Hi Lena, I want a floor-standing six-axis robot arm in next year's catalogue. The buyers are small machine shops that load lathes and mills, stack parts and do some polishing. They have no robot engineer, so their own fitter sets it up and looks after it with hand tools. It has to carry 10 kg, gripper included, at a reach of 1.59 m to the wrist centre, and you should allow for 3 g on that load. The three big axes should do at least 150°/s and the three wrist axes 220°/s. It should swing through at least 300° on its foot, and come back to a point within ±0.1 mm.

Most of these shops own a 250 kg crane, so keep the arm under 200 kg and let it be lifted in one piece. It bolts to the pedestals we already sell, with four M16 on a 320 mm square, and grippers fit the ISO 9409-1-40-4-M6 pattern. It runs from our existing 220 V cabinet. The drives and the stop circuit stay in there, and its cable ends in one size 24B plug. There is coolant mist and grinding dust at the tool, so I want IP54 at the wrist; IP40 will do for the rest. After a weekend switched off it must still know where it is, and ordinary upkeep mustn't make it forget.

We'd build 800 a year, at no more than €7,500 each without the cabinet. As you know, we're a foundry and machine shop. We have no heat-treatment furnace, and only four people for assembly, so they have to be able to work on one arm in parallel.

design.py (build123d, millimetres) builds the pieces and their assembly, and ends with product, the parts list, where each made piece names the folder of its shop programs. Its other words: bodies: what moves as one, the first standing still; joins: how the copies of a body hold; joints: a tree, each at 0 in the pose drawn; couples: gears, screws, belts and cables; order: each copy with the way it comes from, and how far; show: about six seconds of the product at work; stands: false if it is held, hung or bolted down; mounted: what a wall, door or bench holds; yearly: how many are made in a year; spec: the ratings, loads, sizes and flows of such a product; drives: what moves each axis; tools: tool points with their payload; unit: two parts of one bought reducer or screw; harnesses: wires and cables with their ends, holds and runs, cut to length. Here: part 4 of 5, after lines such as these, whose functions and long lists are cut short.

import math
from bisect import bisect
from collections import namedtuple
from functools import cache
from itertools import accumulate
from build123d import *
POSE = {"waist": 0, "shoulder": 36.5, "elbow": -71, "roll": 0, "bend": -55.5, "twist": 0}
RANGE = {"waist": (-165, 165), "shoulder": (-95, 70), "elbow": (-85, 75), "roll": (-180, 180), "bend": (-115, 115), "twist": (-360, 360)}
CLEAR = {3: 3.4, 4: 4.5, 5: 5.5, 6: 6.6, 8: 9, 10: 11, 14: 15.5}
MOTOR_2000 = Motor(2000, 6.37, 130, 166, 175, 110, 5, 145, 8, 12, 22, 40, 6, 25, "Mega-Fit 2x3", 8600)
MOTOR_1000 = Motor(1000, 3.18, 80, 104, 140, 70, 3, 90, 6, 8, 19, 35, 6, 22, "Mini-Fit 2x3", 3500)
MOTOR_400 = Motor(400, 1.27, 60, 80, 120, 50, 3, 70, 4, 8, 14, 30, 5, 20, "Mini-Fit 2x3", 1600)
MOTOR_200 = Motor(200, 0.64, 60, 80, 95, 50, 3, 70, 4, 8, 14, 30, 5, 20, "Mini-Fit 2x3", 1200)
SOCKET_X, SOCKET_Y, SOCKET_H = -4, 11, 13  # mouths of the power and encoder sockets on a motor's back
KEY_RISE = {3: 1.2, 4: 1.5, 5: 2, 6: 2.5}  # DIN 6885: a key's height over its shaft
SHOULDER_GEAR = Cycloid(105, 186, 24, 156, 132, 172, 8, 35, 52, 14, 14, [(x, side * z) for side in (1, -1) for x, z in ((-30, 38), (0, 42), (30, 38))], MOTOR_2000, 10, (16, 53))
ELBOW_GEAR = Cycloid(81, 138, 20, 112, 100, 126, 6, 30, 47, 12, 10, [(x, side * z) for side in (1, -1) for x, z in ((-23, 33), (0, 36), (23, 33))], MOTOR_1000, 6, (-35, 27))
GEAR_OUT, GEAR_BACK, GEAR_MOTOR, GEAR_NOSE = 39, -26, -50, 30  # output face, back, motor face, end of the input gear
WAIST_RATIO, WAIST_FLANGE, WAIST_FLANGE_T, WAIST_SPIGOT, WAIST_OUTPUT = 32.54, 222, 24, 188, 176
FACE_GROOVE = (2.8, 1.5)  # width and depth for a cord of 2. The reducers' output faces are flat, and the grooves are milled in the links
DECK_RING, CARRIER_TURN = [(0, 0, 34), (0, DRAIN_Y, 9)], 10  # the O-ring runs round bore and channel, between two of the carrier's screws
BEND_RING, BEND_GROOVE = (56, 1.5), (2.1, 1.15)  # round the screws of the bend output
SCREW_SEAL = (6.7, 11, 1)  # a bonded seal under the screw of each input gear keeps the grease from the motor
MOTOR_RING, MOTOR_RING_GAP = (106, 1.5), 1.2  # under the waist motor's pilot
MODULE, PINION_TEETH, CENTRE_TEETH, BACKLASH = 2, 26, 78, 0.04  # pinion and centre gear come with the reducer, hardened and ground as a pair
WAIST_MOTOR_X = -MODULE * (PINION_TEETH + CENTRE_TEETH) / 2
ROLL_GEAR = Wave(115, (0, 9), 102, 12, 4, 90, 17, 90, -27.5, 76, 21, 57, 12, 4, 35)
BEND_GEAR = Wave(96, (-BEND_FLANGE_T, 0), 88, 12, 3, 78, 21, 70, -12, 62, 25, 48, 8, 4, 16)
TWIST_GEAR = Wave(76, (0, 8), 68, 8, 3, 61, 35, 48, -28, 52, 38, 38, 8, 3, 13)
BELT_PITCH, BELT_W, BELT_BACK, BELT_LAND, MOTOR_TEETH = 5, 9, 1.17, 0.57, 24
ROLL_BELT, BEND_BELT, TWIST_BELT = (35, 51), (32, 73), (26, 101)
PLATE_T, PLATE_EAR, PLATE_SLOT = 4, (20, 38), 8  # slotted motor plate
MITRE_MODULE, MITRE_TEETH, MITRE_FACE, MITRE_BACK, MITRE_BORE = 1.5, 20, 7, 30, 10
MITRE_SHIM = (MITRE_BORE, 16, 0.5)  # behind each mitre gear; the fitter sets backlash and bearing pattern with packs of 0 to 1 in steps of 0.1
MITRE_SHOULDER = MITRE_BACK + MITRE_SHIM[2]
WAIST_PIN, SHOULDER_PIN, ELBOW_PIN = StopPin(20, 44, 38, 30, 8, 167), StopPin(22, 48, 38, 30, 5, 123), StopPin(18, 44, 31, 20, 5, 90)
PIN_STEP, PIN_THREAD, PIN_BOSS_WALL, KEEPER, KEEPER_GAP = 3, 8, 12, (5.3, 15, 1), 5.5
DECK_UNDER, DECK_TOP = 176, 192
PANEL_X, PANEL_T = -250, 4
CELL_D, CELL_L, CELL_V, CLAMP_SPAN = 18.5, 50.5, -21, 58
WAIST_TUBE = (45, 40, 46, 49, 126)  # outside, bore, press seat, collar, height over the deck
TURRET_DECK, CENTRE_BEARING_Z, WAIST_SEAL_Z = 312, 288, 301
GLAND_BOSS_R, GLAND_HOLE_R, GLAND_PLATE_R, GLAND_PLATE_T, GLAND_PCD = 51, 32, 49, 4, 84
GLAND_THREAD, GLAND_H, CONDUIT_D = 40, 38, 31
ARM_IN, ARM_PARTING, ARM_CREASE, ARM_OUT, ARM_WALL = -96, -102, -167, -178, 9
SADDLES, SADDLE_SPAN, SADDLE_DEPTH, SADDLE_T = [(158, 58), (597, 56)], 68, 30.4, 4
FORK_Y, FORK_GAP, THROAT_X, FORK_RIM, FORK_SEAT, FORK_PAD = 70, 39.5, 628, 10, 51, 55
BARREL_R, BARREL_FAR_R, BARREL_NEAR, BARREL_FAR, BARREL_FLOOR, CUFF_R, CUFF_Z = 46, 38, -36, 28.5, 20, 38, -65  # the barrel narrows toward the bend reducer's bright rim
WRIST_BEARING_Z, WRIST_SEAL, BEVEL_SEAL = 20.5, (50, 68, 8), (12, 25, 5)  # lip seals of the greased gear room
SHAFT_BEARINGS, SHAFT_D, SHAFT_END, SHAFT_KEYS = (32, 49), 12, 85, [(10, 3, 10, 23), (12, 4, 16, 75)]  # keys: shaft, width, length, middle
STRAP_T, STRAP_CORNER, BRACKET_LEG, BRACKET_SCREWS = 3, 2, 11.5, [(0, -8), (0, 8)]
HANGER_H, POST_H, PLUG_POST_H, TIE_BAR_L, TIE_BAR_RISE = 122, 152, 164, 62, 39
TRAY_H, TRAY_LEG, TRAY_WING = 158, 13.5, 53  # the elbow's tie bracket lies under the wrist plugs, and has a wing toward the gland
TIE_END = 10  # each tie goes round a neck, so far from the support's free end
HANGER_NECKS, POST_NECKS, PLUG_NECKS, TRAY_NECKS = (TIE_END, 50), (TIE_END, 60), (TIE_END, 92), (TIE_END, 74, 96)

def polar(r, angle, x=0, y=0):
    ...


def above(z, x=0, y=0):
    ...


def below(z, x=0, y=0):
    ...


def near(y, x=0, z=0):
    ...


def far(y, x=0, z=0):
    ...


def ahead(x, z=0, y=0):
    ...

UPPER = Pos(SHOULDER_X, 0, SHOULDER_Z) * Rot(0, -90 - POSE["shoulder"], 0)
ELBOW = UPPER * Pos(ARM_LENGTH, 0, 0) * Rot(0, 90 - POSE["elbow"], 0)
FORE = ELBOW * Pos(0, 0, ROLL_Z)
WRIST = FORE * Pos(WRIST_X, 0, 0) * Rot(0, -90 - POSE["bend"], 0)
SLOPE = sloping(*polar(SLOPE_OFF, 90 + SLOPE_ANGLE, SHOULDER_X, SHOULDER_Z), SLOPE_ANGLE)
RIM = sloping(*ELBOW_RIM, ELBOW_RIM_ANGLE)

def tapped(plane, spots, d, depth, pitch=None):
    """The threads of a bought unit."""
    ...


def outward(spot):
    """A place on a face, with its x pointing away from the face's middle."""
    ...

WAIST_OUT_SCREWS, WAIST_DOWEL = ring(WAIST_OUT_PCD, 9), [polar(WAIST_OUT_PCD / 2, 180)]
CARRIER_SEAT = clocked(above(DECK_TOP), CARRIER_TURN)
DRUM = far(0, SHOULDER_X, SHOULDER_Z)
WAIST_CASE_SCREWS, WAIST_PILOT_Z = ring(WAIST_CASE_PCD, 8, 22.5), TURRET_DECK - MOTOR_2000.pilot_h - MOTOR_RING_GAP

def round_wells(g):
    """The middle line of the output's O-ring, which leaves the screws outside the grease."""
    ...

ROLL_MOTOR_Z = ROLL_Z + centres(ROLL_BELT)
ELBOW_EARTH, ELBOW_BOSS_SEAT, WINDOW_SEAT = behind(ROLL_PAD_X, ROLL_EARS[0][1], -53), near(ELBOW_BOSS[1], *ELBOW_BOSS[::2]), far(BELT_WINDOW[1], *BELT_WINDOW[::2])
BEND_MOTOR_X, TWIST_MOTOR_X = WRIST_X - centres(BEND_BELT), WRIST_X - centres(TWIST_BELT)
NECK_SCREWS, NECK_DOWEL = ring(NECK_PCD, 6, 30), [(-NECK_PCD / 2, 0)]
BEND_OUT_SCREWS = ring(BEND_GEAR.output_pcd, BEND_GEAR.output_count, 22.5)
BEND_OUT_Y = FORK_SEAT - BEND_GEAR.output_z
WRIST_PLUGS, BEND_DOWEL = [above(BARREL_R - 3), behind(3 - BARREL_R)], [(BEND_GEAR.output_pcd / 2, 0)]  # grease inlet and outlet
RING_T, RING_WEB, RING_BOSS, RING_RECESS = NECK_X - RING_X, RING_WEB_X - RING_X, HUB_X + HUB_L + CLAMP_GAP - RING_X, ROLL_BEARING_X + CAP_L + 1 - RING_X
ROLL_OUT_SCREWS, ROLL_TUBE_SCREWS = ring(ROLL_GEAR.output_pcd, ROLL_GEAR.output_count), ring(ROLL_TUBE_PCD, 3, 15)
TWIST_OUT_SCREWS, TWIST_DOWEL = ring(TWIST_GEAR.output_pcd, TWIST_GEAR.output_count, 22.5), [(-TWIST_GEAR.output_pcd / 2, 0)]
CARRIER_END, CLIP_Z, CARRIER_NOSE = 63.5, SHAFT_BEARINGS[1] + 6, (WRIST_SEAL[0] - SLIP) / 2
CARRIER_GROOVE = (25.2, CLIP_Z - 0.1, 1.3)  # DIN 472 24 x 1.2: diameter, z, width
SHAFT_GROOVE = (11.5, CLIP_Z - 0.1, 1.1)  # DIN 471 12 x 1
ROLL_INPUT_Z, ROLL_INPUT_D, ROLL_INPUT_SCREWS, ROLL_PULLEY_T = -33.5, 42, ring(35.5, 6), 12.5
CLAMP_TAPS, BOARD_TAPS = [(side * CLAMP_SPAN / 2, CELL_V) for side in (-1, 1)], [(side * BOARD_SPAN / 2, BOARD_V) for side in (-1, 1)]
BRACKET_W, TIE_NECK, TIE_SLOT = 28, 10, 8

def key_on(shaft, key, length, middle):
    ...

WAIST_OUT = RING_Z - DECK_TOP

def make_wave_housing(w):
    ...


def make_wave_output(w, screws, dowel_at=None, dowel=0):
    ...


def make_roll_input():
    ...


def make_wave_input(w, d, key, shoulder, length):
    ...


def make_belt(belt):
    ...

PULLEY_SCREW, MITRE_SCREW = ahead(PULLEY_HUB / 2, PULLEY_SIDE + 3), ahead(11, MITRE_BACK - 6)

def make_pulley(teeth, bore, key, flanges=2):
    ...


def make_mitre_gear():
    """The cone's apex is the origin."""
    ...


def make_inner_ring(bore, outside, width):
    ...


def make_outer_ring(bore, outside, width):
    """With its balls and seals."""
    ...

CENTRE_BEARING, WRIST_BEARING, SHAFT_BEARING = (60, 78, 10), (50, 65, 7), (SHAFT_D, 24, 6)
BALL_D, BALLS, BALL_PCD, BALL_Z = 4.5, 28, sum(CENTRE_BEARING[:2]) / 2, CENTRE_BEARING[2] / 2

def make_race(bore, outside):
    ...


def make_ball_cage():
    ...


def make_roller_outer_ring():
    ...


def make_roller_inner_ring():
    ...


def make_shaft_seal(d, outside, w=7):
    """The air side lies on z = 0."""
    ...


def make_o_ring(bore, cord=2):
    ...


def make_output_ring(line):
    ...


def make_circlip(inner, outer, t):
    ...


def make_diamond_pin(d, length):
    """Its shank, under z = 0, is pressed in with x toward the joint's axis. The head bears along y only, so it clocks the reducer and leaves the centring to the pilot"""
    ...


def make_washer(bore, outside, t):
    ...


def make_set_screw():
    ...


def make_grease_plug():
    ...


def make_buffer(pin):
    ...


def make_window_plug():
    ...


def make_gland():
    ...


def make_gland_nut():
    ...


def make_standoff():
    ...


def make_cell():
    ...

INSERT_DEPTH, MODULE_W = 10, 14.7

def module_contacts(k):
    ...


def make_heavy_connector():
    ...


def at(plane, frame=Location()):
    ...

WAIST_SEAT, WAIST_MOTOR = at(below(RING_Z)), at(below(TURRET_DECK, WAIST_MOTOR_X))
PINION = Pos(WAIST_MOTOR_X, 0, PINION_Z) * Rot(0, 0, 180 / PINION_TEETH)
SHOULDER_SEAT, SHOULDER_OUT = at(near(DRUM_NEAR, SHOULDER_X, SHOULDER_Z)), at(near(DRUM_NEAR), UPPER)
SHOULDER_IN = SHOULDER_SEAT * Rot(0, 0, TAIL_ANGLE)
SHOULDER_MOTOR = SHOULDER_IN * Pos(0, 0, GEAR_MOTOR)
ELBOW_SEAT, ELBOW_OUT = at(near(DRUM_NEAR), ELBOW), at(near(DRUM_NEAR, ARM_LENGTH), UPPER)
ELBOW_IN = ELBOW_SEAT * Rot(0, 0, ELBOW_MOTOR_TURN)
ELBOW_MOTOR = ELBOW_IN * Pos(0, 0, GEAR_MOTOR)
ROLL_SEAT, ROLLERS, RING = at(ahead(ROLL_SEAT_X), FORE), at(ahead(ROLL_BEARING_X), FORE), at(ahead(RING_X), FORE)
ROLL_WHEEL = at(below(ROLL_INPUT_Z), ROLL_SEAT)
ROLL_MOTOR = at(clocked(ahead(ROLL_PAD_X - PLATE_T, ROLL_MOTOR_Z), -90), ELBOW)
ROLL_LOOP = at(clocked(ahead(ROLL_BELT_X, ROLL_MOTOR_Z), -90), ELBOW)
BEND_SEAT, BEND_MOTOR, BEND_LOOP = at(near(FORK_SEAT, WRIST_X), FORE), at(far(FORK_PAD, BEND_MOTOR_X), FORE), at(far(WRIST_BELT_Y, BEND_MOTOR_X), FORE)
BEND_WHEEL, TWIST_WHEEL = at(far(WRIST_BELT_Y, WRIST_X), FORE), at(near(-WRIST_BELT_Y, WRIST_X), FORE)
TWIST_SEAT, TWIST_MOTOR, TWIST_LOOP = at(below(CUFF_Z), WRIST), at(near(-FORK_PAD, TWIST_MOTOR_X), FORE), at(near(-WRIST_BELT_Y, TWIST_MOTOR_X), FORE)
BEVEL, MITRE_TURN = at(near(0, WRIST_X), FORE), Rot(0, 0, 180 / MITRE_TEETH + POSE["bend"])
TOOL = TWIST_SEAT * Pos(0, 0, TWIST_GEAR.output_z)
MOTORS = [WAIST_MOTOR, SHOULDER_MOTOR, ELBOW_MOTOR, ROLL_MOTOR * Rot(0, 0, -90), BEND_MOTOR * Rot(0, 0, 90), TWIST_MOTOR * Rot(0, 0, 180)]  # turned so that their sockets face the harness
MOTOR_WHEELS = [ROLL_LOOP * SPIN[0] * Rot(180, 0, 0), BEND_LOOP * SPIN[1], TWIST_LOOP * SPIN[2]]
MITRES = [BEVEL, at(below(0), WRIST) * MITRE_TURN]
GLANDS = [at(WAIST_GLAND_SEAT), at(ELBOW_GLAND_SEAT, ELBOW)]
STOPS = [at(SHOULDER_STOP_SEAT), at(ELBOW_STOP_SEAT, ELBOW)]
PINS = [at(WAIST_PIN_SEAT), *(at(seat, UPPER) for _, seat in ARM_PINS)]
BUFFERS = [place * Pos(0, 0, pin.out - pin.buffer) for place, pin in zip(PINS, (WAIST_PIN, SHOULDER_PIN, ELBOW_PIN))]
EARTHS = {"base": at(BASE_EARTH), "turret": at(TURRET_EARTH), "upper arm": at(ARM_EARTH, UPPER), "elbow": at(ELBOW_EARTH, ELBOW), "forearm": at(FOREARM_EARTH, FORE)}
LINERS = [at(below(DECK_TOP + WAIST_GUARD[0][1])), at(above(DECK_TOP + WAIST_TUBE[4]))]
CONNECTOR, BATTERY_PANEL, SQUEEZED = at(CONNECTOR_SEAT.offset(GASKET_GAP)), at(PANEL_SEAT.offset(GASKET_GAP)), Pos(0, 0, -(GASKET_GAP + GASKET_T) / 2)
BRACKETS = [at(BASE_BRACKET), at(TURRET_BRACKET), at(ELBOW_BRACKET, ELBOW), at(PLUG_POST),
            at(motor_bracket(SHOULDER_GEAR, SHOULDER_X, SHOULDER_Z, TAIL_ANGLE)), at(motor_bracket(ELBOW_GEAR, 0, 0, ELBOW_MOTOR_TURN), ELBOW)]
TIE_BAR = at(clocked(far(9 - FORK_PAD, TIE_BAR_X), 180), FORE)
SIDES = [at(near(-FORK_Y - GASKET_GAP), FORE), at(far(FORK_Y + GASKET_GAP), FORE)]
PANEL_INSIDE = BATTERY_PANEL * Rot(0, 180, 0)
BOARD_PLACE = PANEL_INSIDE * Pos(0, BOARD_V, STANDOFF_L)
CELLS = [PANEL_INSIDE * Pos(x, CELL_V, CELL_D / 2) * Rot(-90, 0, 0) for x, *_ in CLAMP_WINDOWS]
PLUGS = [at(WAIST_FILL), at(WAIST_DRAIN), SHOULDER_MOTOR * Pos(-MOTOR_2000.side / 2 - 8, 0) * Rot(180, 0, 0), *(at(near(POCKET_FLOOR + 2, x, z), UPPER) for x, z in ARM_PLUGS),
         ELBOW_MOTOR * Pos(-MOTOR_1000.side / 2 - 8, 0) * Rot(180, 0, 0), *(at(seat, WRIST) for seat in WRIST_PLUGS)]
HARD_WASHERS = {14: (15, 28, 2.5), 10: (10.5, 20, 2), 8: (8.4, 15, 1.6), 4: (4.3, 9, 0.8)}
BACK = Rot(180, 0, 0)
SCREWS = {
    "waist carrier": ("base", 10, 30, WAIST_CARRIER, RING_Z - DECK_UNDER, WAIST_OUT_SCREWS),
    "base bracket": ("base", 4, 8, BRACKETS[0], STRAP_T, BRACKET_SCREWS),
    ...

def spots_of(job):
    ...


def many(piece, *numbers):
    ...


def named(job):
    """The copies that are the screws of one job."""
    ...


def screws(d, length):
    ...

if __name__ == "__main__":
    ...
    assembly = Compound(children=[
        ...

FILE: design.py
        ROLL_SEAT * make_wave_output(ROLL_GEAR, ROLL_OUT_SCREWS),  # Roll reducer output-1
        ROLL_SEAT * make_roll_input(),  # Roll wave generator-1
        BEND_SEAT * make_wave_housing(BEND_GEAR),  # Bend reducer housing-1
        at(near(FORK_SEAT), WRIST) * make_wave_output(BEND_GEAR, BEND_OUT_SCREWS, BEND_DOWEL, 5),  # Bend reducer output-1
        BEND_SEAT * make_wave_input(BEND_GEAR, SHAFT_D, 4, BEND_GEAR.back_z - 2, 20),  # Bend wave generator-1
        TWIST_SEAT * make_wave_housing(TWIST_GEAR),  # Twist reducer housing-1
        TWIST_SEAT * make_wave_output(TWIST_GEAR, TWIST_OUT_SCREWS, TWIST_DOWEL, 4),  # Twist reducer output-1
        TWIST_SEAT * MITRE_TURN * make_wave_input(TWIST_GEAR, MITRE_BORE, 3, CUFF_Z + MITRE_SHOULDER, 15),  # Twist wave generator-1

        ROLL_LOOP * make_belt(ROLL_BELT),  # Roll belt-1
        BEND_LOOP * make_belt(BEND_BELT),  # Bend belt-1
        TWIST_LOOP * make_belt(TWIST_BELT),  # Twist belt-1
        MOTOR_WHEELS[0] * make_pulley(MOTOR_TEETH, MOTOR_400.shaft, MOTOR_400.key, 1),  # Roll motor pulley-1
        *[place * make_pulley(MOTOR_TEETH, MOTOR_200.shaft, MOTOR_200.key) for place in MOTOR_WHEELS[1:]],  # Motor pulley
        BEND_WHEEL * make_pulley(BEND_BELT[0], SHAFT_D, 4),  # Bend pulley-1
        TWIST_WHEEL * make_pulley(TWIST_BELT[0], SHAFT_D, 4),  # Twist pulley-1
        *[place * make_mitre_gear() for place in MITRES],  # Mitre gear
        *[place * Pos(0, 0, MITRE_BACK) * make_washer(*MITRE_SHIM) for place in MITRES],  # Mitre shim
        *[place * key_on(*SHAFT_KEYS[0]) for place in MITRES],  # Gear key
        BEVEL * key_on(*SHAFT_KEYS[1]),  # Pulley key-1
        *[at(ahead(MOTOR_200.shaft / 2 + KEY_RISE[5] + 5, PULLEY_SCREW.origin.Z), place) * make_set_screw() for place in MOTOR_WHEELS],  # Set screw
        *[at(ahead(SHAFT_D / 2 + KEY_RISE[4] + 5, PULLEY_SCREW.origin.Z), place) * make_set_screw() for place in (BEND_WHEEL, TWIST_WHEEL)],  # Set screw
        *[at(ahead(MITRE_BORE / 2 + KEY_RISE[3] + 5, MITRE_SCREW.origin.Z), place) * make_set_screw() for place in MITRES],  # Set screw

        Pos(0, 0, CENTRE_BEARING_Z) * make_race(BALL_PCD + 0.6 * BALL_D, CENTRE_BEARING[1]),  # Centre bearing outer ring-1
        Pos(0, 0, CENTRE_BEARING_Z) * make_race(CENTRE_BEARING[0], BALL_PCD - 0.6 * BALL_D),  # Centre bearing inner ring-1
        Pos(0, 0, CENTRE_BEARING_Z) * make_ball_cage(),  # Centre bearing balls-1
        ROLLERS * make_roller_outer_ring(),  # Roll bearing outer ring-1
        ROLLERS * make_roller_inner_ring(),  # Roll bearing inner ring-1
        BEVEL * Pos(0, 0, WRIST_BEARING_Z) * make_outer_ring(*WRIST_BEARING),  # Wrist bearing outer ring-1
        BEVEL * Pos(0, 0, WRIST_BEARING_Z) * make_inner_ring(*WRIST_BEARING),  # Wrist bearing inner ring-1
        *[BEVEL * Pos(0, 0, z) * make_outer_ring(*SHAFT_BEARING) for z in SHAFT_BEARINGS],  # Shaft bearing outer ring
        *[BEVEL * Pos(0, 0, z) * make_inner_ring(*SHAFT_BEARING) for z in SHAFT_BEARINGS],  # Shaft bearing inner ring
        BEVEL * Pos(0, 0, CLIP_Z) * make_circlip(20.4, CARRIER_GROOVE[0], 1.2),  # Bore circlip-1
        BEVEL * Pos(0, 0, CLIP_Z) * make_circlip(SHAFT_GROOVE[0], 15.1, 1),  # Shaft circlip-1
        at(below(WAIST_SEAL_Z + 7)) * make_shaft_seal(WAIST_TUBE[0], 62),  # Waist seal-1
        SHOULDER_SEAT * Pos(0, 0, GEAR_BACK - 11) * make_shaft_seal(SHOULDER_GEAR.sleeve, SHOULDER_GEAR.seal),  # Shoulder seal-1
        ELBOW_SEAT * Pos(0, 0, GEAR_BACK - 11) * make_shaft_seal(ELBOW_GEAR.sleeve, ELBOW_GEAR.seal),  # Elbow seal-1
        at(below(-BARREL_NEAR), BEVEL) * make_shaft_seal(*WRIST_SEAL),  # Wrist seal-1
        at(below(CARRIER_END), BEVEL) * make_shaft_seal(*BEVEL_SEAL),  # Bevel seal-1
        WAIST_SEAT * Pos(0, 0, -3.4) * make_o_ring(WAIST_SPIGOT - 4),  # Waist O-ring-1
        SHOULDER_SEAT * Pos(0, 0, -3.4) * make_o_ring(SHOULDER_GEAR.spigot - 4),  # Shoulder O-ring-1
        ELBOW_SEAT * Pos(0, 0, -3.4) * make_o_ring(ELBOW_GEAR.spigot - 4),  # Elbow O-ring-1
        TWIST_SEAT * Pos(0, 0, -3.4) * make_o_ring(TWIST_GEAR.back - 4),  # Twist O-ring-1
        BEND_SEAT * Pos(0, 0, BEND_GEAR.output_z + BEND_GROOVE[1] / 2) * make_o_ring(*BEND_RING),  # Bend output O-ring-1
        Pos(0, 0, DECK_TOP - FACE_GROOVE[1] / 2) * make_output_ring(DECK_RING),  # Waist output O-ring-1
        Pos(WAIST_MOTOR_X, 0, WAIST_PILOT_Z + MOTOR_RING_GAP / 2) * make_o_ring(*MOTOR_RING),  # Waist motor O-ring-1
        SHOULDER_OUT * Pos(0, 0, GEAR_OUT + FACE_GROOVE[1] / 2) * make_output_ring(round_wells(SHOULDER_GEAR)),  # Shoulder output O-ring-1
        ELBOW_OUT * Pos(0, 0, GEAR_OUT + FACE_GROOVE[1] / 2) * make_output_ring(round_wells(ELBOW_GEAR)),  # Elbow output O-ring-1
        *[place * make_grease_plug() for place in PLUGS],  # Grease plug
        *[place * Pos(0, 0, GEAR_NOSE) * make_washer(*SCREW_SEAL) for place in (SHOULDER_IN, ELBOW_IN)],  # Bonded seal
        BUFFERS[0] * make_buffer(WAIST_PIN),  # Large buffer-1
        BUFFERS[1] * make_buffer(SHOULDER_PIN),  # Middle buffer-1
        BUFFERS[2] * make_buffer(ELBOW_PIN),  # Small buffer-1
        at(WINDOW_SEAT, ELBOW) * make_window_plug(),  # Window plug-1
        at(CARRIER_SEAT) * outward(WAIST_DOWEL[0]) * make_diamond_pin(8, 20),  # Waist dowel-1
        RING * outward(NECK_DOWEL[0]) * at(above(RING_T)) * make_diamond_pin(6, 14),  # Neck dowel-1
        SHOULDER_OUT * outward(SHOULDER_GEAR.dowel_at) * at(below(GEAR_OUT)) * make_diamond_pin(10, 24),  # Shoulder dowel-1
        ELBOW_OUT * outward(ELBOW_GEAR.dowel_at) * at(below(GEAR_OUT)) * make_diamond_pin(6, 16),  # Elbow dowel-1
        at(far(BEND_OUT_Y), WRIST) * outward(BEND_DOWEL[0]) * make_diamond_pin(5, 10),  # Bend dowel-1
        TOOL * outward(TWIST_DOWEL[0]) * BACK * make_diamond_pin(4, 10),  # Twist dowel-1

        *[place * Pos(0, 0, GLAND_PLATE_T) * make_gland() for place in GLANDS],  # Cable gland
        *[place * make_gland_nut() for place in GLANDS],  # Gland nut
        CONNECTOR * Pos(0, 0, PANEL_T) * make_heavy_connector(),  # Heavy connector-1
        *[place * make_cell() for place in CELLS],  # Encoder battery
        *[PANEL_INSIDE * Pos(u, v) * make_standoff() for u, v in BOARD_TAPS],  # Standoff

        PINION * BACK * make_washer(CLEAR[6], 30, 3),  # Pinion washer-1
        *[spots_of(f"{axis} pin")[0] * BACK * make_washer(*KEEPER) for axis in ("waist", "shoulder", "elbow")],  # Keeper washer
        *[place * Pos(0, 0, -1) * make_washer(5.3, 10, 1) for job in ("roll plate", "bend plate", "twist plate") for place in spots_of(job)],  # Washer
        *[place * BACK * make_washer(*HARD_WASHERS[14]) for place in spots_of("shoulder output")],  # Shoulder washer
        *[place * BACK * make_washer(*HARD_WASHERS[10]) for place in spots_of("elbow output")],  # Elbow washer
        *[place * BACK * make_washer(*HARD_WASHERS[8]) for place in spots_of("neck")],  # Neck washer
        *[place * BACK * make_washer(*HARD_WASHERS[4]) for place in spots_of("bend output")],  # Bend washer
        *[spots_of(f"{link} earth")[0] * BACK * make_washer(5.3, 10, 0.6) for link in EARTHS],  # Earth washer
        *screws(3, 4),  # Screw M3x4
        *screws(3, 6),  # Screw M3x6
        *screws(3, 8),  # Screw M3x8
        *screws(3, 12),  # Screw M3x12
        *screws(3, 16),  # Screw M3x16
        *screws(3, 20),  # Screw M3x20
        *screws(4, 8),  # Screw M4x8
        *screws(4, 10),  # Screw M4x10
        *screws(4, 12),  # Screw M4x12
        *screws(4, 14),  # Screw M4x14
        *screws(4, 20),  # Screw M4x20
        *screws(4, 30),  # Screw M4x30
        *screws(5, 6),  # Screw M5x6
        *screws(5, 8),  # Screw M5x8
        *screws(5, 12),  # Screw M5x12
        *screws(5, 16),  # Screw M5x16
        *screws(6, 16),  # Screw M6x16
        *screws(6, 20),  # Screw M6x20
        *screws(6, 35),  # Screw M6x35
        *screws(6, 50),  # Screw M6x50
        *screws(6, 55),  # Screw M6x55
        *screws(8, 25),  # Screw M8x25
        *screws(8, 30),  # Screw M8x30
        *screws(8, 35),  # Screw M8x35
        *screws(8, 40),  # Screw M8x40
        *screws(10, 30),  # Screw M10x30
        *screws(10, 35),  # Screw M10x35
        *screws(14, 40),  # Screw M14x40
    ])


# ======== Wiring ========

def point(frame, x=0, y=0, z=0):
    return [round(v, 3) for v in (frame * Pos(x, y, z)).position]


def way(frame, x, y, z):
    return [round(v, 6) for v in (frame * Pos(x, y, z)).position - frame.position]


def led(frame, *points):
    return [point(frame, *p) for p in points]


def hold(frame, spot, along, **by):
    return {**by, "at": point(frame, *spot), "along": way(frame, *along)}


def socket(axis, side, plug):
    frame, (copy, m) = MOTORS[axis - 1], AXES[axis][:2]
    return {"on": copy, "by": plug, "at": point(frame, SOCKET_X, side * SOCKET_Y, -m.length - SOCKET_H / 2), "out": way(frame, *X), "row": way(frame, *Y), "keyed": "by the length of its branch, and marked with its axis",
            **({"after": "@twist drive"} if axis == 6 else {})}


def sockets(*axes):
    return {f"{name} {axis}": socket(axis, side, plug) for axis in axes for name, side, plug in (("motor", 1, AXES[axis][1].plug), ("encoder", -1, "Micro-Fit 2x3"))}


def contacts(modules, **terminals):
    spots = {**{f"{module}{k}": spot for module in modules for k, spot in enumerate(module_contacts("ABCDEF".index(module)), 1)}, **terminals}
    return {"on": "Heavy connector-1", "by": "ferrule", "at": point(INSERT, sum(u for u, _ in spots.values()) / len(spots)), "out": way(INSERT, *IN), "pins": {name: point(INSERT, *spot) for name, spot in spots.items()}}


def earth(link, copy, angle):
    return {f"{link} earth": {"on": copy, "by": "ring M5", "at": point(EARTHS[link]), "out": way(EARTHS[link], *polar(1, angle), 0), "row": way(EARTHS[link], *Z)}}


def inline(body, side, other):
    """One half of each plug pair in a link; side 1 looks up in the turret and back in the elbow."""
    frame, back, row = {"turret": (WORLD, Z, X), "elbow": (ELBOW, (-1, 0, 0), Y)}[body]
    return {name: {"by": plug, "body": body, "at": point(frame, *spot), "out": way(frame, *(side * v for v in back)), "row": way(frame, *row), "mates": f"{other}.{name}"} for name, (plug, _, link, spot) in PAIRS.items() if link == body}


def terminal(end, axis, k):
    """Where the k-th of an axis' six wires lies at an end."""
    if end == "power":
        return f"power.{'ABCCDD'[axis - 1]}{k + 4 * (axis in (4, 6))}" if k < 5 else f"power.E{2 * axis + k - 6}"
    return f"{end}.{k + 6 * PAIRS[end][1].index(axis)}" if end in PAIRS else f"{end} {axis}.{k}"


def power(start, end, *axes):
    return [[net.format(axis), terminal(start, axis, k), terminal(end, axis, k), f"{size if k < 5 or m is MOTOR_2000 else 'AWG22'} {colour} PTFE flex", (amps, amps, amps, 0, 0.8, 0.8)[k - 1]]
            for axis, (_, m, size, amps) in AXES.items() if axis in axes for k, (net, colour) in enumerate(POWER_NETS.items(), 1)]


def bond(size, *pins):
    return [["PE", start, end, f"{size} green-yellow PTFE flex"] for start, end in zip(pins, pins[1:])]


def encoders(start, end, *axes):
    return [{"kind": "6x0.14 screened robot cable, twisted pairs", "d": 4.2, "from": terminal(start, axis, 1).split(".")[0], "to": terminal(end, axis, 1).split(".")[0],
             "cores": [[net.format(axis), *(terminal(name, axis, k).split(".")[1] for name in (start, end)), colour, 0.1] for k, (net, colour) in enumerate(ENCODER_NETS.items(), 1)]} for axis in axes]


def sleeved(*via, cover="braid"):
    return {"via": list(via), "cover": cover}


X, Y, Z, IN, WORLD = (1, 0, 0), (0, 1, 0), (0, 0, 1), (0, 0, -1), Location()
INSERT = CONNECTOR * Pos(0, 0, PANEL_T - INSERT_DEPTH)
# Axis: the copy that carries the sockets, motor, size of the power wires, rated amps
AXES = {1: ("Large encoder-1", MOTOR_2000, "1.5 mm2", 8.5), 2: ("Large encoder-2", MOTOR_2000, "1.5 mm2", 8.5), 3: ("Elbow encoder-1", MOTOR_1000, "0.75 mm2", 4.8),
        4: ("Roll encoder-1", MOTOR_400, "0.5 mm2", 2.6), 5: ("Wrist encoder-1", MOTOR_200, "0.5 mm2", 1.5), 6: ("Wrist encoder-2", MOTOR_200, "0.5 mm2", 1.5)}

POWER_NETS = {"U{}": "red", "V{}": "white", "W{}": "black", "PE": "green-yellow", "BRAKE{}+": "brown", "BRAKE{}-": "blue"}
ENCODER_NETS = {"+5V": "red", "GND": "black", "SD{}P": "blue", "SD{}N": "violet", "VBAT": "brown", "SCREEN": "grey"}
LINK_NETS = ["+5V", "GND", *(f"SD{axis}{line}" for axis in (1, 4, 2, 5, 3, 6) for line in "PN"), "SCREEN", "GND"]
LINK_COLOURS = ["white", "brown", "green", "yellow", "grey", "pink", "blue", "red"]
BOARD_SOCKETS = {**{f"J{k + 1}": (18 * (k % 3 - 1), 14 - 9 * (k // 3)) for k in range(6)}, "J7": (0, -4.5), "J8": (-9, -14), "J9": (9, -14)}
# The three harnesses are finished on the bench, and part under the two hoods, where no two plugs are alike: plug, its axes, link, place
PAIRS = {"elbow motors": ("Mini-Fit 2x7", (3, 4), "turret", (-5, -61, 425)), "forearm motors": ("Micro-Fit 2x6", (5, 6), "turret", (21, -60, 425)), "arm encoders": ("Micro-Fit 2x12", (3, 4, 5, 6), "turret", (4, -49.5, 425)),
         "wrist motors": ("Micro-Fit 2x7", (5, 6), "elbow", (-49, 0, 165)), "wrist encoders": ("Micro-Fit 2x6", (5, 6), "elbow", (-49, 0, 153.5))}
FAN = [["plugs", 36, "elbow motors"], ["plugs", 42, "forearm motors"], ["plugs", 33, "arm encoders"]]
TIE_X = BRACKET_LEG + STRAP_T
TRAY_X = TRAY_LEG + STRAP_T
PLUG_TIES = [hold(BRACKETS[3], (BRACKET_LEG - 9, 0, PLUG_POST_H - neck), IN, tie="Plug post-1") for neck in PLUG_NECKS]  # over and under the turret's three plug pairs
SERVICE_LOOP = 260  # the battery panel swings out with all its plugs in, so the encoders keep their count while a cell is changed

# Every rail but VBAT comes from the cabinet through the heavy connector:
#   U, V, W, PE of each motor: its own servo drive, 220 V three-phase, at the amps of AXES and three times that for seconds; the stop button drops the drives' contactor.
#     Modules A and B (40 A, 830 V) take motors 1 and 2, C and D (16 A, 400 V) the others
#   BRAKE: 24 V, 0.8 A at most each, from that drive's brake output, in module E; without it the brake holds
#   +5V: 0.6 A for the six encoders, through the screened module F and J7 of the encoder board; SD is each encoder's RS-485 pair to its drive
#   VBAT: 3.6 V, 0.3 mA from the two cells in the base, for the turn counters of axes 1 to 3 while the cabinet is off; those of axes 4 to 6 power themselves and leave its contact unused; each cell has its diode, and 22 ohms limit a short circuit to 0.16 A
#   PE: from the connector frame's contact, which makes first, one conductor runs through twin ring lugs to the earth screws of base, turret, upper arm, elbow housing and forearm, 0.08 ohms in all
#   SCREEN: the board joins all screens, and its standoffs bond them to the base
# Through the waist and the roll axis, wires and cables lie loose side by side, so that each twists by itself, by 425 degrees a metre at most
HARNESSES = [
    {"name": "Base", "after": "@elbow gland",
     "ends": {"power": contacts("ABCDE", PE=(-49, 0)), **earth("base", "Base-1", 180), **earth("turret", "Turret-1", -90), **sockets(1, 2), **inline("turret", 1, "Arm"),
              **{f"board {axis}": {"board": "Encoder board-1", "ref": f"J{axis}", "keyed": "marked with its axis"} for axis in AXES}},
     "holds": {"base": hold(WORLD, (-130, 8, 34), X), "hanger": hold(BRACKETS[0], (TIE_X + 9, 0, HANGER_H - TIE_END), IN, tie="Tie hanger-1"),
               "turret": hold(BRACKETS[1], (TIE_X + 9, 0, POST_H - TIE_END), Z, tie="Tie post-1"),
               **{name: hold(BRACKETS[4], (BRACKET_LEG - 5.5, 0, POST_H - neck), Z, tie="Tie post-2") for name, neck in zip(("shoulder", "drum"), POST_NECKS)},
               "waist": hold(WORLD, (-48, 2, 494), (-1, 0, 0)), "plugs": PLUG_TIES[0], "bond": hold(BRACKETS[3], (TIE_X + 2.5, 0, PLUG_POST_H - PLUG_NECKS[1]), IN, tie="Plug post-1")},
     "runs": [
         sleeved("power", 182, "base", 178, [-40, 2, 16], "hanger"), ["base earth", 240, [-110, 46, 150], [-165, 44, 100], [-170, 20, 44], "base"],
         *([f"board {axis}", SERVICE_LOOP, *led(BOARD_PLACE, (*BOARD_SOCKETS[f"J{axis}"], 60)), [-240, 48, 104], [-190, 40, 52], "base"] for axis in AXES),
         ["hanger", 404, [0, 0, 170], [0, 0, 325], "turret"],
         sleeved("turret", 73, "waist"), ["waist", 50, "motor 1"], ["waist", 54, "encoder 1"],
         sleeved("turret", 210, [22, 12, 488], [58, 2, 462], [105, -2, 438], "drum", 50, "shoulder"),
         *(["shoulder", 103 - 5 * side, *led(MOTORS[1], (55, side * 9, -180)), end] for end, side in (("motor 2", 1), ("encoder 2", -1))),
         ["turret", 145, [-8, 0, 482], [-4, -26, 450], "bond", 135, [-12, -58, 352], [-22, -84, 328], "turret earth"],
         sleeved("turret", 125, [2, -18, 502], "plugs"), *FAN],
     "wires": [*bond("AWG16", "power.PE", "base earth.1", "turret earth.1", "elbow motors.13"), *power("power", "motor", 1, 2), *power("power", "elbow motors", 3, 4), *power("power", "forearm motors", 5, 6)],
     "cables": [*encoders("board", "encoder", 1, 2), *encoders("board", "arm encoders", 3, 4, 5, 6)]},
    {"name": "Arm", "after": "@elbow gland",
     "ends": {**inline("turret", -1, "Base"), **earth("upper arm", "Upper arm-1", 195), **earth("elbow", "Elbow housing-1", -90), **sockets(3, 4), **inline("elbow", 1, "Wrist")},
     "holds": {"plugs": PLUG_TIES[1], "waist gland": hold(GLANDS[0], (0, 0, GLAND_H / 2), Z, by="Cable gland-1"),
               **{f"saddle {k}": hold(UPPER, (x, ARM_OUT + ARM_WALL + SADDLE_DEPTH / 2, z), (1, 0.2 - 0.2 * k, 0), by=f"Saddle-{k}", after=named(job)[1])
                  for k, (x, z), job in zip((1, 2), SADDLES, ("lower saddle", "upper saddle"))},  # the upper loop leaves its saddle slanting outward
               "tunnel": hold(UPPER, (520, -146, SADDLES[1][1]), X),
               "elbow gland": hold(GLANDS[1], (0, 0, GLAND_H / 2), IN, by="Cable gland-2"), "branch": hold(BRACKETS[2], (TRAY_X + 9, TIE_NECK / 2 - TRAY_WING, TRAY_H - TRAY_NECKS[1]), Z, tie="Tie bracket-1"),
               "wrist plugs": hold(BRACKETS[2], (TRAY_X + 5, 0, TRAY_H - TRAY_NECKS[0]), IN, tie="Tie bracket-1"), "cable way": hold(BRACKETS[2], (TRAY_LEG - 4.5, 0, TRAY_H - TRAY_NECKS[1]), IN, tie="Tie bracket-1"),
               **{name: hold(BRACKETS[5], (BRACKET_LEG - 4.5, 0, HANGER_H - neck), Z, tie="Tie hanger-2") for name, neck in zip(("elbow", "drum"), HANGER_NECKS)}},
     "runs": [
         *FAN, sleeved("plugs", 160, [10, -70, 345], [15, -110, 336], "waist gland"),
         sleeved("waist gland", 525, [45, -250, 335], [130, -258, 368], [172, -230, 440], [140, -195, 505], [78, -165, 545], "saddle 1", cover="white conduit 23"),
         sleeved("saddle 1", 370, "tunnel", 78, "saddle 2"), ["tunnel", 110, *led(UPPER, (565, -144, 32), (597, -142, 26)), "upper arm earth"],
         sleeved("saddle 2", 540, *led(UPPER, (644, -176, 54), (664, -250, 56), (722, -305, 20)), *led(ELBOW, (0, -280, 120), (14, -200, 176)), "elbow gland", cover="white conduit 23"),
         ["elbow gland", 105, *led(ELBOW, (5, -64, 172)), "branch"],
         sleeved("branch", 125, *led(ELBOW, (-60, -44, 150), (-70, -24, 138), (-56, -4, 137)), "cable way", 145, *led(ELBOW, (10, -4, 125), (14, -10, 90), (4, -4, 56)), "drum", 40, "elbow"), ["elbow", 66, "motor 3"], ["elbow", 68, "encoder 3"],
         *(["branch", length, *led(ELBOW, (-68, -52, 180), (-76, -40, ROLL_MOTOR_Z + rise)), end] for end, length, rise in (("motor 4", 120, -14), ("encoder 4", 140, 5))),
         ["elbow gland", 120, *led(ELBOW, (24, -66, 166), (44, -54, 164)), "elbow earth"],
         ["branch", 165, *led(ELBOW, (-95, -48, 157), (-122, -24, 155)), "wrist plugs"], ["wrist plugs", 40, "wrist motors"], ["wrist plugs", 35, "wrist encoders"]],
     "wires": [*bond("AWG16", "elbow motors.13", "upper arm earth.1", "elbow earth.1"), *bond("0.75 mm2", "elbow earth.1", "wrist motors.13"), *power("elbow motors", "motor", 3, 4), *power("forearm motors", "wrist motors", 5, 6)],
     "cables": [*encoders("arm encoders", "encoder", 3, 4), *encoders("arm encoders", "wrist encoders", 5, 6)]},
    {"name": "Wrist", "after": "@elbow gland",
     "ends": {**inline("elbow", -1, "Arm"), **earth("forearm", "Forearm-1", -125), **sockets(5, 6)},
     "holds": {"roll": hold(BRACKETS[2], (TRAY_X + 5, 0, TRAY_H - TRAY_NECKS[2]), IN, tie="Tie bracket-1"),
               "neck": hold(TIE_BAR, (TIE_BAR_L - TIE_END, 0, TIE_BAR_RISE + STRAP_T + 5), (-1, 0, 0), tie="Tie bar-1"), "wrist": hold(FORE, (TWIST_MOTOR_X, -18, -36), X)},
     "runs": [
         ["wrist motors", 40, "roll"], ["wrist encoders", 35, "roll"], ["roll", 436, *led(FORE, (55, 0, 0), (170, 0, 0)), "neck"],
         sleeved("neck", 110, "wrist"), *(["wrist", 108 + 12 * side, *led(FORE, (BEND_MOTOR_X + side * SOCKET_Y - 16, -38, -36)), end] for end, side in (("motor 5", -1), ("encoder 5", 1))),
         ["wrist", 150, *led(FORE, (560, -40, -40), (610, -58, -36)), "forearm earth"], sleeved("neck", 105, "motor 6"), ["neck", 110, "encoder 6"]],
     "wires": [*bond("0.75 mm2", "wrist motors.13", "forearm earth.1"), *power("wrist motors", "motor", 5, 6)], "cables": encoders("wrist encoders", "encoder", 5, 6)},
    {"name": "Encoder link", "after": "@connector",
     "ends": {"signals": contacts("F"), "board": {"board": "Encoder board-1", "ref": "J7"}},
     "runs": [["signals", SERVICE_LOOP + 35, [-218, -38, 82], [-184, -5, 90], [-218, 28, 94], [-251, -5, 97], "board"]],
     "cables": [{"kind": "8x0.14 screened cable, twisted pairs", "d": 5, "from": "signals", "to": "board",
                 "cores": [[LINK_NETS[k - 1], f"F{k}", str(k), colour, 0.6 if k < 3 else 0.05] for k, colour in enumerate(LINK_COLOURS, first)]} for first in (1, 9)]},
    *({"name": f"Cell {k}", "after": "Battery clamp-1",
       "ends": {"cell": {"on": f"Encoder battery-{k}", "by": "lead", "at": point(place, 0, -CELL_D / 2, CELL_L / 2 - 5), "out": way(place, 0, -0.9, 0.4)}, "board": {"board": "Encoder board-1", "ref": f"J{7 + k}", "keyed": "either cell suits either socket"}},
       "runs": [["cell", 46, point(place, 0, -26, CELL_L / 2 + 5), "board"]],
       "wires": [[f"CELL{k}", "cell.1", "board.1", "AWG26 red", 0.01], ["GND", "cell.2", "board.2", "AWG26 black", 0.01]]} for k, place in enumerate(CELLS, 1)),
]


# ======== The product ========

def ones(*pieces):
    return [f"{piece}-1" for piece in pieces]


def put(copies, frame, travel, along=(0, 0, 1)):
    return {"put": copies, "from": way(frame, *along), "travel": travel}


def screwed(*jobs):
    return [put(named(job), SCREWS[job][3], SCREWS[job][2] + REACH.get(job, 25)) for job in jobs]


def aside(name, first, *steps):
    return {"group": name, "steps": [{"put": first}, *steps]}


def motor(size, k=1):
    return [f"{size} {part}-{k}" for part in ("stator", "brake", "encoder", "rotor")]


def motor_pieces(size, m, option=""):
    name = f"AC servo motor 220 V {m.watts} W, {m.torque} N m, 3000 rpm, frame {m.side}, with {option}24 V brake and 17-bit absolute encoder"
    unit = lambda material, finish, share: {"bought": name, "material": material, "finish": finish, "grams": round(share * m.grams)}
    return {f"{size} stator": unit("steel", "black paint", 0.53), f"{size} brake": unit("steel", "dark grey paint", 0.19), f"{size} encoder": unit("aluminium", "black plastic", 0.05),
            f"{size} rotor": {**unit("steel", "bright steel", 0.23), "threads": tapped(above(m.shaft_l), [(0, 0)], 6, 16) if m.shaft > 14 else []}}


def bought(name, material, finish, grams, **more):
    return {"bought": name, "material": material, "finish": finish, "grams": grams, **more}


def reducer(name, parts, grams, output_threads, input_threads=(), finish="grey steel"):
    return {parts[0]: bought(name, "alloy steel", finish, grams[0]), parts[1]: bought(name, "alloy steel", finish, grams[1], threads=output_threads),
            parts[2]: bought(name, "alloy steel", "bright steel", grams[2], threads=list(input_threads))}


def bearing(piece, name, *grams):
    return {f"{piece} {part}": bought(name, "bearing steel", "ground steel", mass) for part, mass in zip(("outer ring", "inner ring", "balls"), grams)}


def rings(piece, k=1):
    return [f"{piece} outer ring-{k}", f"{piece} inner ring-{k}"]


def hinge(name, on, moves, frame, along=(0, 0, 1)):
    limits = {"range": [end - POSE[name] for end in RANGE[name]]} if name in RANGE else {}
    return {"name": name, "type": "hinge", "on": on, "moves": moves, "at": point(frame), "axis": way(frame, *along), **limits}


def belt_drive(axis, k, size, n, frame, pulley):
    """A motor is screwed to its plate and given its pulley on the bench."""
    return aside(f"{axis} drive", motor(size, n), put(many("Motor plate", k), frame, 40), *screwed(f"{axis} motor"), put(many(pulley, n), frame, 35), put(many("Set screw", k), MOTOR_WHEELS[k - 1], 40, X))


RED, BLACK = "#e00a34 paint", "#1b1b1d plastic"
MADE = {
    "Base": ("ductile iron", RED), "Turret": ("ductile iron", RED), "Upper arm": ("aluminium A356", RED), "Elbow housing": ("aluminium A356", RED), "Forearm": ("aluminium A356", RED), "Wrist housing": ("aluminium A356", RED),
    "Waist hood": ("ABS V0", BLACK), "Shoulder cap": ("ABS V0", BLACK), "Elbow cap": ("ABS V0", "#e00a34 plastic"), "Elbow hood": ("ABS V0", BLACK), "Forearm cover": ("ABS V0", "#2b2c2e plastic"),
    "Roll ring": ("steel C45", "blackened steel"), "Tool flange": ("steel C45", "blackened steel"), "Bevel carrier": ("aluminium 6061-T6", "aluminium"), "Bevel shaft": ("alloy steel 42CrMo4", "bright steel"),
    "Bearing spacer": ("steel C45", "bright steel"), "Waist guard tube": ("steel C45", "blackened steel"), "Roll guard tube": ("acetal (POM)", "white plastic"), "Roll pulley": ("aluminium 6061-T6", "aluminium"),
    "Waist liner": ("acetal (POM)", "white plastic"), "Stop block": ("steel C45", "blackened steel"), "Gland plate": ("mild steel S235", "black paint"), "Motor plate": ("mild steel S235", "zinc steel"),
    "Connector plate": ("mild steel S235", "black paint"), "Battery panel": ("mild steel S235", "black paint"), "Battery clamp": ("steel DC01", "black paint"), "Encoder board": ("FR4", "green plastic"),
    "Saddle": ("mild steel S235", "zinc steel"), "Tie bracket": ("steel DC01", "zinc steel"), "Tie hanger": ("steel DC01", "zinc steel"), "Tie bar": ("steel DC01", "zinc steel"), "Tie post": ("steel DC01", "zinc steel"),
    **{f"{axis} stop pin": ("alloy steel 42CrMo4", "blackened steel") for axis in ("Waist", "Shoulder", "Elbow")}, **{f"{place} gasket": ("rubber NBR", "black rubber") for place in ("Forearm", "Connector", "Panel")},
    "Roll hub": ("steel C45", "bright steel"), "Roll bearing seat": ("steel C45", "bright steel"), "Roll bearing cap": ("steel C45", "blackened steel"), "Plug post": ("steel DC01", "zinc steel"),
}
WAIST_UNIT = ("Waist reducer case", "Waist reducer carrier", "Waist centre gear")
SHOULDER_UNIT = ("Shoulder reducer case", "Shoulder reducer carrier", "Shoulder input gear")
ELBOW_UNIT = ("Elbow reducer case", "Elbow reducer carrier", "Elbow input gear")
ROLL_UNIT, BEND_UNIT, TWIST_UNIT = [(f"{axis} reducer housing", f"{axis} reducer output", f"{axis} wave generator") for axis in ("Roll", "Bend", "Twist")]
PULLEY_THREAD = tapped(PULLEY_SCREW, [(0, 0)], 4, 6)
# How far the driver reaches into a housing
REACH = {"waist carrier": 190, "base bracket": 190, "base earth": 190, "turret earth": 200, "elbow earth": 220, "upper arm earth": 50, "plug post": 200, "shoulder post": 190, "elbow hanger": 160, "waist motor": 200, "shoulder motor": 190, "elbow motor": 160, "turret bracket": 200, "roll motor": 140, "roll plate": 220, "elbow bracket": 220,
         "bend motor": 110, "twist motor": 110, "bend output": 100, "shoulder cap": 50, "elbow cap": 100, "elbow hood": 70, "waist case": 50, "elbow output": 40, "shoulder output": 40, "twist case": 40}

SIX, EIGHT = range(1, 7), range(1, 9)
BODIES = {
    "base": ones("Base", "Waist reducer carrier", "Waist output O-ring"),
    "turret": [*ones("Turret", "Waist reducer case", "Shoulder reducer case", "Waist hood", "Shoulder cap", "Centre bearing outer ring", "Waist seal", "Shoulder seal", "Waist O-ring", "Waist motor O-ring", "Shoulder O-ring",
                     "Gland plate", "Cable gland", "Gland nut", "Waist stop pin", "Large buffer", "Keeper washer", "Stop block", "Plug post"), *motor("Large")[:3], *motor("Large", 2)[:3], *many("Tie post", 1, 2), *many("Grease plug", 1, 3), "Earth washer-2"],
    "centre gear": ones("Waist centre gear", "Centre bearing inner ring", "Centre bearing balls"),
    "waist rotor": ones("Large rotor", "Waist pinion", "Pinion washer"),
    "shoulder rotor": ["Large rotor-2", "Shoulder input gear-1", "Bonded seal-1"],
    "upper arm": [*ones("Upper arm", "Shoulder reducer carrier", "Elbow reducer carrier", "Shoulder output O-ring", "Elbow output O-ring", "Shoulder dowel", "Elbow dowel", "Shoulder stop pin", "Elbow stop pin", "Small buffer"),
                  *many("Saddle", 1, 2), *many("Grease plug", 4, 5), "Middle buffer-1", *many("Keeper washer", 2, 3), "Earth washer-3", *many("Shoulder washer", *SIX), *many("Elbow washer", *SIX)],
    "elbow": [*ones("Elbow housing", "Elbow reducer case", "Roll reducer housing", "Elbow cap", "Elbow hood", "Elbow seal", "Elbow O-ring", "Motor plate", "Roll belt", "Tie bracket", "Window plug"), *motor("Elbow")[:3], *motor("Roll")[:3],
              "Gland plate-2", "Cable gland-2", "Gland nut-2", "Stop block-2", "Tie hanger-2", *ones("Roll bearing seat", "Roll bearing cap", "Roll bearing outer ring"), "Earth washer-4", "Grease plug-6", *many("Washer", 1, 2)],
    "elbow rotor": ["Elbow rotor-1", "Elbow input gear-1", "Bonded seal-2"],
    "roll rotor": ones("Roll rotor", "Roll motor pulley", "Set screw"),
    "roll input": ones("Roll wave generator", "Roll pulley"),
    "forearm": [*ones("Forearm", "Roll ring", "Roll hub", "Roll bearing inner ring", "Roll reducer output", "Roll guard tube", "Neck dowel", "Bend reducer housing", "Bevel carrier", "Bevel seal", "Bore circlip", "Wrist bearing inner ring", "Tie bar", "Bend belt", "Twist belt"),
                *motor("Wrist")[:3], *motor("Wrist", 2)[:3], *many("Motor plate", 2, 3), *many("Forearm cover", 1, 2), *many("Forearm gasket", 1, 2), *many("Shaft bearing outer ring", 1, 2), *many("Washer", 3, 4, 5, 6), *many("Neck washer", *SIX), "Earth washer-5"],
    "bend rotor": ["Wrist rotor-1", "Motor pulley-1", "Set screw-2"],
    "bend input": ["Bend wave generator-1", "Bend pulley-1", "Set screw-4"],
    "twist rotor": ["Wrist rotor-2", "Motor pulley-2", "Set screw-3"],
    "bevel shaft": [*ones("Bevel shaft", "Twist pulley", "Mitre gear", "Mitre shim", "Gear key", "Pulley key", "Shaft circlip", "Bearing spacer"), *many("Set screw", 5, 6), *many("Shaft bearing inner ring", 1, 2)],
    "wrist": [*ones("Wrist housing", "Bend reducer output", "Twist reducer housing", "Wrist bearing outer ring", "Wrist seal", "Twist O-ring", "Bend output O-ring", "Bend dowel"), *many("Grease plug", 7, 8), *many("Bend washer", *EIGHT)],
    "twist input": ["Twist wave generator-1", "Mitre gear-2", "Mitre shim-2", "Gear key-2", "Set screw-7"],
    "flange": ones("Tool flange", "Twist reducer output", "Twist dowel"),
}

SADDLE_WAY = [way(UPPER, -43.5, 0, -9.7), way(UPPER, 0, -70, 0)]  # through the shoulder pocket
ORDER = [
    {"put": ["Base-1"]},
    put(["Waist guard tube-1"], WORLD, 90), put(["Waist liner-1"], LINERS[0], 250), put(["Waist liner-2"], LINERS[1], 80), put(["Waist dowel-1"], WORLD, 80), put(["Waist output O-ring-1"], WORLD, 80),
    aside("waist reducer", ones(*WAIST_UNIT), put([*rings("Centre bearing"), "Centre bearing balls-1"], WORLD, 30), put(["Waist O-ring-1"], WORLD, 60)),
    aside("turret", ["Turret-1"], put(["Waist seal-1"], WAIST_SEAT, 80), put(["@waist reducer"], WAIST_SEAT, 70), *screwed("waist case", "weep hole"),
          put(["Waist stop pin-1"], PINS[0], 60), put(["Keeper washer-1"], PINS[0], 50), *screwed("waist pin"), put(["Large buffer-1"], PINS[0], 40)),
    put(["@turret"], WORLD, 160), *screwed("waist carrier"), put(["Tie hanger-1"], BRACKETS[0], 200), *screwed("base bracket"),
    put(["Grease plug-1"], PLUGS[0], 220), put(["Grease plug-2"], PLUGS[1], 30), put(["Tie post-1"], WORLD, 220), *screwed("turret bracket"), put(["Plug post-1"], WORLD, 220), *screwed("plug post"),
    aside("waist drive", motor("Large"), put(["Waist pinion-1"], WAIST_MOTOR, 50), put(["Pinion washer-1"], WAIST_MOTOR, 20), *screwed("pinion")),
    put(["Waist motor O-ring-1"], WORLD, 220), put(["@waist drive"], WORLD, 260), *screwed("waist motor"),
    put(["Shoulder seal-1"], SHOULDER_SEAT, 60), put(["Grease plug-3"], PLUGS[2], 200), put(motor("Large", 2), SHOULDER_MOTOR, 240, IN), *screwed("shoulder motor"), put(["Tie post-2"], BRACKETS[4], 200), *screwed("shoulder post"),
    aside("shoulder reducer", ones(*SHOULDER_UNIT), put(["Shoulder O-ring-1"], SHOULDER_SEAT, 60, IN), put(["Shoulder output O-ring-1"], SHOULDER_SEAT, 20)),
    put(["@shoulder reducer"], SHOULDER_SEAT, 70), *screwed("shoulder case"), put(["Bonded seal-1"], SHOULDER_SEAT, 30), *screwed("shoulder input"),
    put(["Stop block-1"], STOPS[0], 30), *screwed("shoulder stop"),
    aside("upper arm", ["Upper arm-1"],
          {"put": ["Saddle-2"], "path": [way(UPPER, SADDLES[0][0] - SADDLES[1][0], 0, SADDLES[0][1] - SADDLES[1][1]), *SADDLE_WAY]}, put(named("upper saddle")[:1], SHOULDER_SEAT, 45),
          {"put": ["Saddle-1"], "path": SADDLE_WAY}, put(named("lower saddle")[:1], SHOULDER_SEAT, 45),  # a finger holds each through its pocket; it hangs open on one screw until the harness is in
          put(ones("Shoulder dowel", "Elbow dowel", "Shoulder stop pin", "Elbow stop pin"), PINS[1], 60), put(many("Keeper washer", 2, 3), PINS[1], 50), *screwed("shoulder pin", "elbow pin"),
          put(ones("Middle buffer", "Small buffer"), PINS[1], 40)),
    put(["@upper arm"], SHOULDER_SEAT, 100), put(many("Shoulder washer", *SIX), SHOULDER_SEAT, 40), *screwed("shoulder output"),
    aside("elbow reducer", ones(*ELBOW_UNIT), put(["Elbow O-ring-1"], ELBOW_SEAT, 60, IN), put(["Elbow output O-ring-1"], ELBOW_SEAT, 20)),
    aside("roll reducer", ones(*ROLL_UNIT), put(["Roll pulley-1"], ROLL_WHEEL, 30), *screwed("roll pulley")),
    belt_drive("roll", 1, "Roll", 1, ROLL_MOTOR, "Roll motor pulley"), aside("roll ring", ["Roll ring-1"], put(["Neck dowel-1"], RING, 30)),
    aside("elbow", ["Elbow housing-1"], put(["Elbow seal-1"], ELBOW_SEAT, 60), put(["Grease plug-6"], PLUGS[5], 100), put(motor("Elbow"), ELBOW_MOTOR, 140, IN), *screwed("elbow motor"), put(["Tie hanger-2"], BRACKETS[5], 160), *screwed("elbow hanger"),
          put(["@elbow reducer"], ELBOW_SEAT, 70), *screwed("elbow case"), put(["Bonded seal-2"], ELBOW_SEAT, 30), *screwed("elbow input"), put(["Stop block-2"], STOPS[1], 70), *screwed("elbow stop"),
          put(["@roll reducer"], ROLL_SEAT, 110), put(["Roll bearing seat-1"], RING, 40), *screwed("roll case"), put(["Roll hub-1"], RING, 40), put(rings("Roll bearing"), RING, 30), put(["Roll bearing cap-1"], RING, 30), *screwed("roll cap"),
          put(["@roll ring"], RING, 30), *screwed("roll output"), put(["Roll guard tube-1"], RING, 120), *screwed("roll tube"),
          put(["Roll belt-1"], ROLL_LOOP, 220, IN), put(["Tie bracket-1"], BRACKETS[2], 220), *screwed("elbow bracket"),  # the belt is hung on the roll pulley while the housing is empty
          {"put": ["@roll drive"], "path": [way(ELBOW, 0, 0, -PLATE_SLOT / 2), way(ELBOW, -32, 0, 0), way(ELBOW, 0, 0, -21), way(ELBOW, -220, 0, 0)]},  # its pulley enters the slack loop, and is then raised
          put(many("Washer", 1, 2), ROLL_MOTOR, 220, IN), *screwed("roll plate"), put(["Window plug-1"], at(WINDOW_SEAT, ELBOW), 20)),
    put(["@elbow"], ELBOW_SEAT, 70, IN), put(many("Elbow washer", *SIX), ELBOW_SEAT, 40), *screwed("elbow output"), put(many("Grease plug", 4, 5), PLUGS[3], 50),
    aside("twist reducer", ones(*TWIST_UNIT), put(["Twist O-ring-1"], TWIST_SEAT, 60, IN), put(["Mitre shim-2"], TWIST_SEAT, 30, IN), put(["Gear key-2"], MITRES[1], 20, X), put(["Mitre gear-2"], TWIST_SEAT, 30, IN), put(["Set screw-7"], MITRES[1], 40, X)),
    aside("bevel shaft", ["Bevel shaft-1"], put(rings("Shaft bearing"), BEVEL, 60), put(["Bearing spacer-1"], BEVEL, 55), put(rings("Shaft bearing", 2), BEVEL, 45), put(["Shaft circlip-1"], BEVEL, 40),
          put(["Mitre shim-1"], BEVEL, 30, IN), put(["Gear key-1"], BEVEL, 20, X)),
    aside("bevel cartridge", ["Bevel carrier-1"], put(["@bevel shaft"], BEVEL, 60), put(["Bore circlip-1"], BEVEL, 40), put(["Bevel seal-1"], BEVEL, 35), put(["Pulley key-1"], BEVEL, 20, X),
          put(["Mitre gear-1"], BEVEL, 30, IN), put(["Set screw-6"], BEVEL, 60, X)),
    aside("bend reducer", ones(*BEND_UNIT), put(["Bend output O-ring-1"], BEND_SEAT, 20)), aside("wrist", ["Wrist housing-1"], put(["Bend dowel-1"], BEND_SEAT, 20, IN), put(["Grease plug-8"], PLUGS[7], 30)),
    belt_drive("bend", 2, "Wrist", 1, BEND_MOTOR, "Motor pulley"), belt_drive("twist", 3, "Wrist", 2, TWIST_MOTOR, "Motor pulley"),
    aside("tool flange", ["Tool flange-1"], put(["Twist dowel-1"], TOOL, 20, IN)),
    aside("forearm", ["Forearm-1"], {"put": ["Tie bar-1"], "path": [way(FORE, 125, 0, 0), way(FORE, 0, 140, 0)]}, *screwed("tie bar"),
          put(["@wrist"], FORE, 150, X), put(["@bend reducer"], BEND_SEAT, 70, IN), *screwed("bend case"), put(many("Bend washer", *EIGHT), BEVEL, 100), *screwed("bend output"),
          put(rings("Wrist bearing"), BEVEL, 70), put(["Wrist seal-1"], BEVEL, 60),  # pressed by their outer rings, through the prong's bore
          put(["@twist reducer"], TWIST_SEAT, 70), *screwed("twist case"), put(["@tool flange"], TOOL, 20), *screwed("tool flange"), put(["Grease plug-7"], PLUGS[6], 30),
          put(["@bevel cartridge"], BEVEL, 80), *screwed("carrier", "zero hole"),
          put(["Bend pulley-1"], BEND_WHEEL, 35), put(["Set screw-4"], BEND_WHEEL, 70, X), put(["Twist pulley-1"], TWIST_WHEEL, 35), put(["Set screw-5"], TWIST_WHEEL, 70, X),
          put(["@bend drive"], BEND_MOTOR, 150), {"put": ["Bend belt-1"], "in_place": "wound"}, put(many("Washer", 3, 4), BEND_MOTOR, 40), *screwed("bend plate")),
    put(["@forearm"], RING, 40), *({"put": [copy], "path": [way(RING, 0, 0, 35), way(RING, u, v, 0)]} for copy, (u, v) in zip(many("Neck washer", *SIX) + named("neck"), 2 * NECK_SCREWS)),
    *(step for k, job in ((1, "waist gland"), (2, "elbow gland")) for step in (
        aside(job, many("Gland plate", k), put(many("Cable gland", k), GLANDS[k - 1], 30), put(many("Gland nut", k), GLANDS[k - 1], 25, IN)), put([f"@{job}"], GLANDS[k - 1], 60), *screwed(job))),
    put([named("lower saddle")[1], named("upper saddle")[1]], SHOULDER_SEAT, 45),
    *(step for k, (link, seat) in enumerate(EARTHS.items(), 1) for step in (put(many("Earth washer", k), seat, REACH.get(f"{link} earth", 25)), *screwed(f"{link} earth"))),
    put(["@twist drive"], TWIST_MOTOR, 150), {"put": ["Twist belt-1"], "in_place": "wound"}, put(many("Washer", 5, 6), TWIST_MOTOR, 40), *screwed("twist plate"),  # until now, its place is the way to the neck's tie
    aside("connector", ["Connector plate-1"], put(["Heavy connector-1"], CONNECTOR, 30), *screwed("connector")),
    put(["Connector gasket-1"], CONNECTOR, 20), put(["@connector"], CONNECTOR, 40), *screwed("connector plate"),
    aside("batteries", ["Battery panel-1"], put(many("Standoff", 1, 2), PANEL_INSIDE, 20), put(["Encoder board-1"], PANEL_INSIDE, 20), *screwed("board"),
          put(["Encoder battery-1"], PANEL_INSIDE, 30), put(["Encoder battery-2"], PANEL_INSIDE, 30), put(["Battery clamp-1"], PANEL_INSIDE, 30), *screwed("battery clamp")),
    put(["Panel gasket-1"], BATTERY_PANEL, 20), put(["@batteries"], BATTERY_PANEL, 50), *screwed("battery panel"),
    {"put": ["Waist hood-1"], "path": [way(at(SLOPE), 0, 0, 160)]}, *screwed("waist hood"), put(["Shoulder cap-1"], at(DRUM), 50), *screwed("shoulder cap"),
    put(["Elbow cap-1"], ELBOW_SEAT, 110, IN), *screwed("elbow cap"), put(["Elbow hood-1"], at(RIM, ELBOW), 80), *screwed("elbow hood"),
    *(step for k, job in ((1, "near cover"), (2, "far cover")) for step in (put(many("Forearm gasket", k), SIDES[k - 1], 40), put(many("Forearm cover", k), SIDES[k - 1], 40), *screwed(job))),
]

product = {
    "name": "Six-axis industrial robot arm, 10 kg",
    "yearly": 800,
    "pieces": {
        **{name: {"folder": name.lower().replace(" ", "_"), "material": material, "finish": finish} for name, (material, finish) in MADE.items()},
        **motor_pieces("Large", MOTOR_2000, "oil seal, "),  # the waist motor's shaft stands in the grease of the pinion's room
        **motor_pieces("Elbow", MOTOR_1000),
        **motor_pieces("Roll", MOTOR_400, "self-powered turn counter, "), **motor_pieces("Wrist", MOTOR_200, "self-powered turn counter, "),  # they keep their count while a belt is changed and their leads are unplugged
        **reducer("cycloidal reducer, hollow, size 50C, 32.54 to 1, 490 N m, with centre gear; O-ring groove in the spigot, flat output with 9 x M10 and a pin hole", WAIST_UNIT, (4300, 10300, 1900), tapped(above(WAIST_OUT), WAIST_OUT_SCREWS, 10, 18)),
        "Waist pinion": bought(f"spur gear, module {MODULE}, {PINION_TEETH} teeth, case hardened and ground, bore {MOTOR_2000.shaft}, keyway: the input gear that is sold with the size 50C", "alloy steel", "ground steel", 323),
        **reducer("cycloidal reducer, size 60, 105 to 1, 600 N m, with input gear; O-ring groove in the spigot, flat output with 6 x M14 and a pin hole", SHOULDER_UNIT, (3400, 5600, 280), tapped(above(GEAR_OUT), SHOULDER_GEAR.bolts, 14, 26)),
        **reducer("cycloidal reducer, size 25, 81 to 1, 245 N m, with input gear; O-ring groove in the spigot, flat output with 6 x M10 and a pin hole", ELBOW_UNIT, (1600, 3000, 200), tapped(above(GEAR_OUT), ELBOW_GEAR.bolts, 10, 18)),
        **reducer("strain wave reducer, hollow high-torque unit 25 with proud output, 50 to 1, 51 N m, tilting moment 258 N m", ROLL_UNIT, (1400, 450, 200), tapped(above(ROLL_GEAR.output_z), ROLL_OUT_SCREWS, 4, 9), tapped(below(ROLL_INPUT_Z), ROLL_INPUT_SCREWS, 3, 4.5)),
        **reducer("strain wave reducer, high-torque unit 20 with input shaft, 50 to 1, 33 N m; flat output with 8 x M4 and a pin hole", BEND_UNIT, (640, 330, 110), tapped(above(BEND_GEAR.output_z), BEND_OUT_SCREWS, 4, 9), finish="bright steel"),
        **reducer("strain wave reducer, high-torque unit 17 with input shaft and its own bearings, 50 to 1, 21 N m; grooved spigot, flat output with 8 x M3 and a pin hole", TWIST_UNIT, (560, 300, 100), tapped(above(TWIST_GEAR.output_z), TWIST_OUT_SCREWS, TWIST_GEAR.output_screw, 9), finish="blackened steel"),
        **{f"{axis} belt": bought(f"timing belt HTD 5M, {BELT_W} wide, endless, {teeth * BELT_PITCH} long, {teeth} teeth", "rubber", "black rubber", round(0.153 * teeth), flexible=True)
           for axis, (_, teeth) in (("Roll", ROLL_BELT), ("Bend", BEND_BELT), ("Twist", TWIST_BELT))},
        **{f"{piece} pulley": bought(f"timing pulley HTD 5M, {teeth} teeth, 9 mm belt, bore {bore}, keyway", "aluminium 6061", "aluminium", grams, threads=PULLEY_THREAD)
           for piece, teeth, bore, grams in (("Motor", MOTOR_TEETH, 14, 42), ("Bend", BEND_BELT[0], 12, 73), ("Twist", TWIST_BELT[0], 12, 50))},
        "Roll motor pulley": bought(f"timing pulley HTD 5M, {MOTOR_TEETH} teeth, 9 mm belt, bore 14, keyway, one flange on the hub's side", "aluminium 6061", "aluminium", 38, threads=PULLEY_THREAD),
        "Mitre shim": bought("shim ring %g x %g x %g, steel, DIN 988" % MITRE_SHIM, "steel", "bright steel", 0.48),
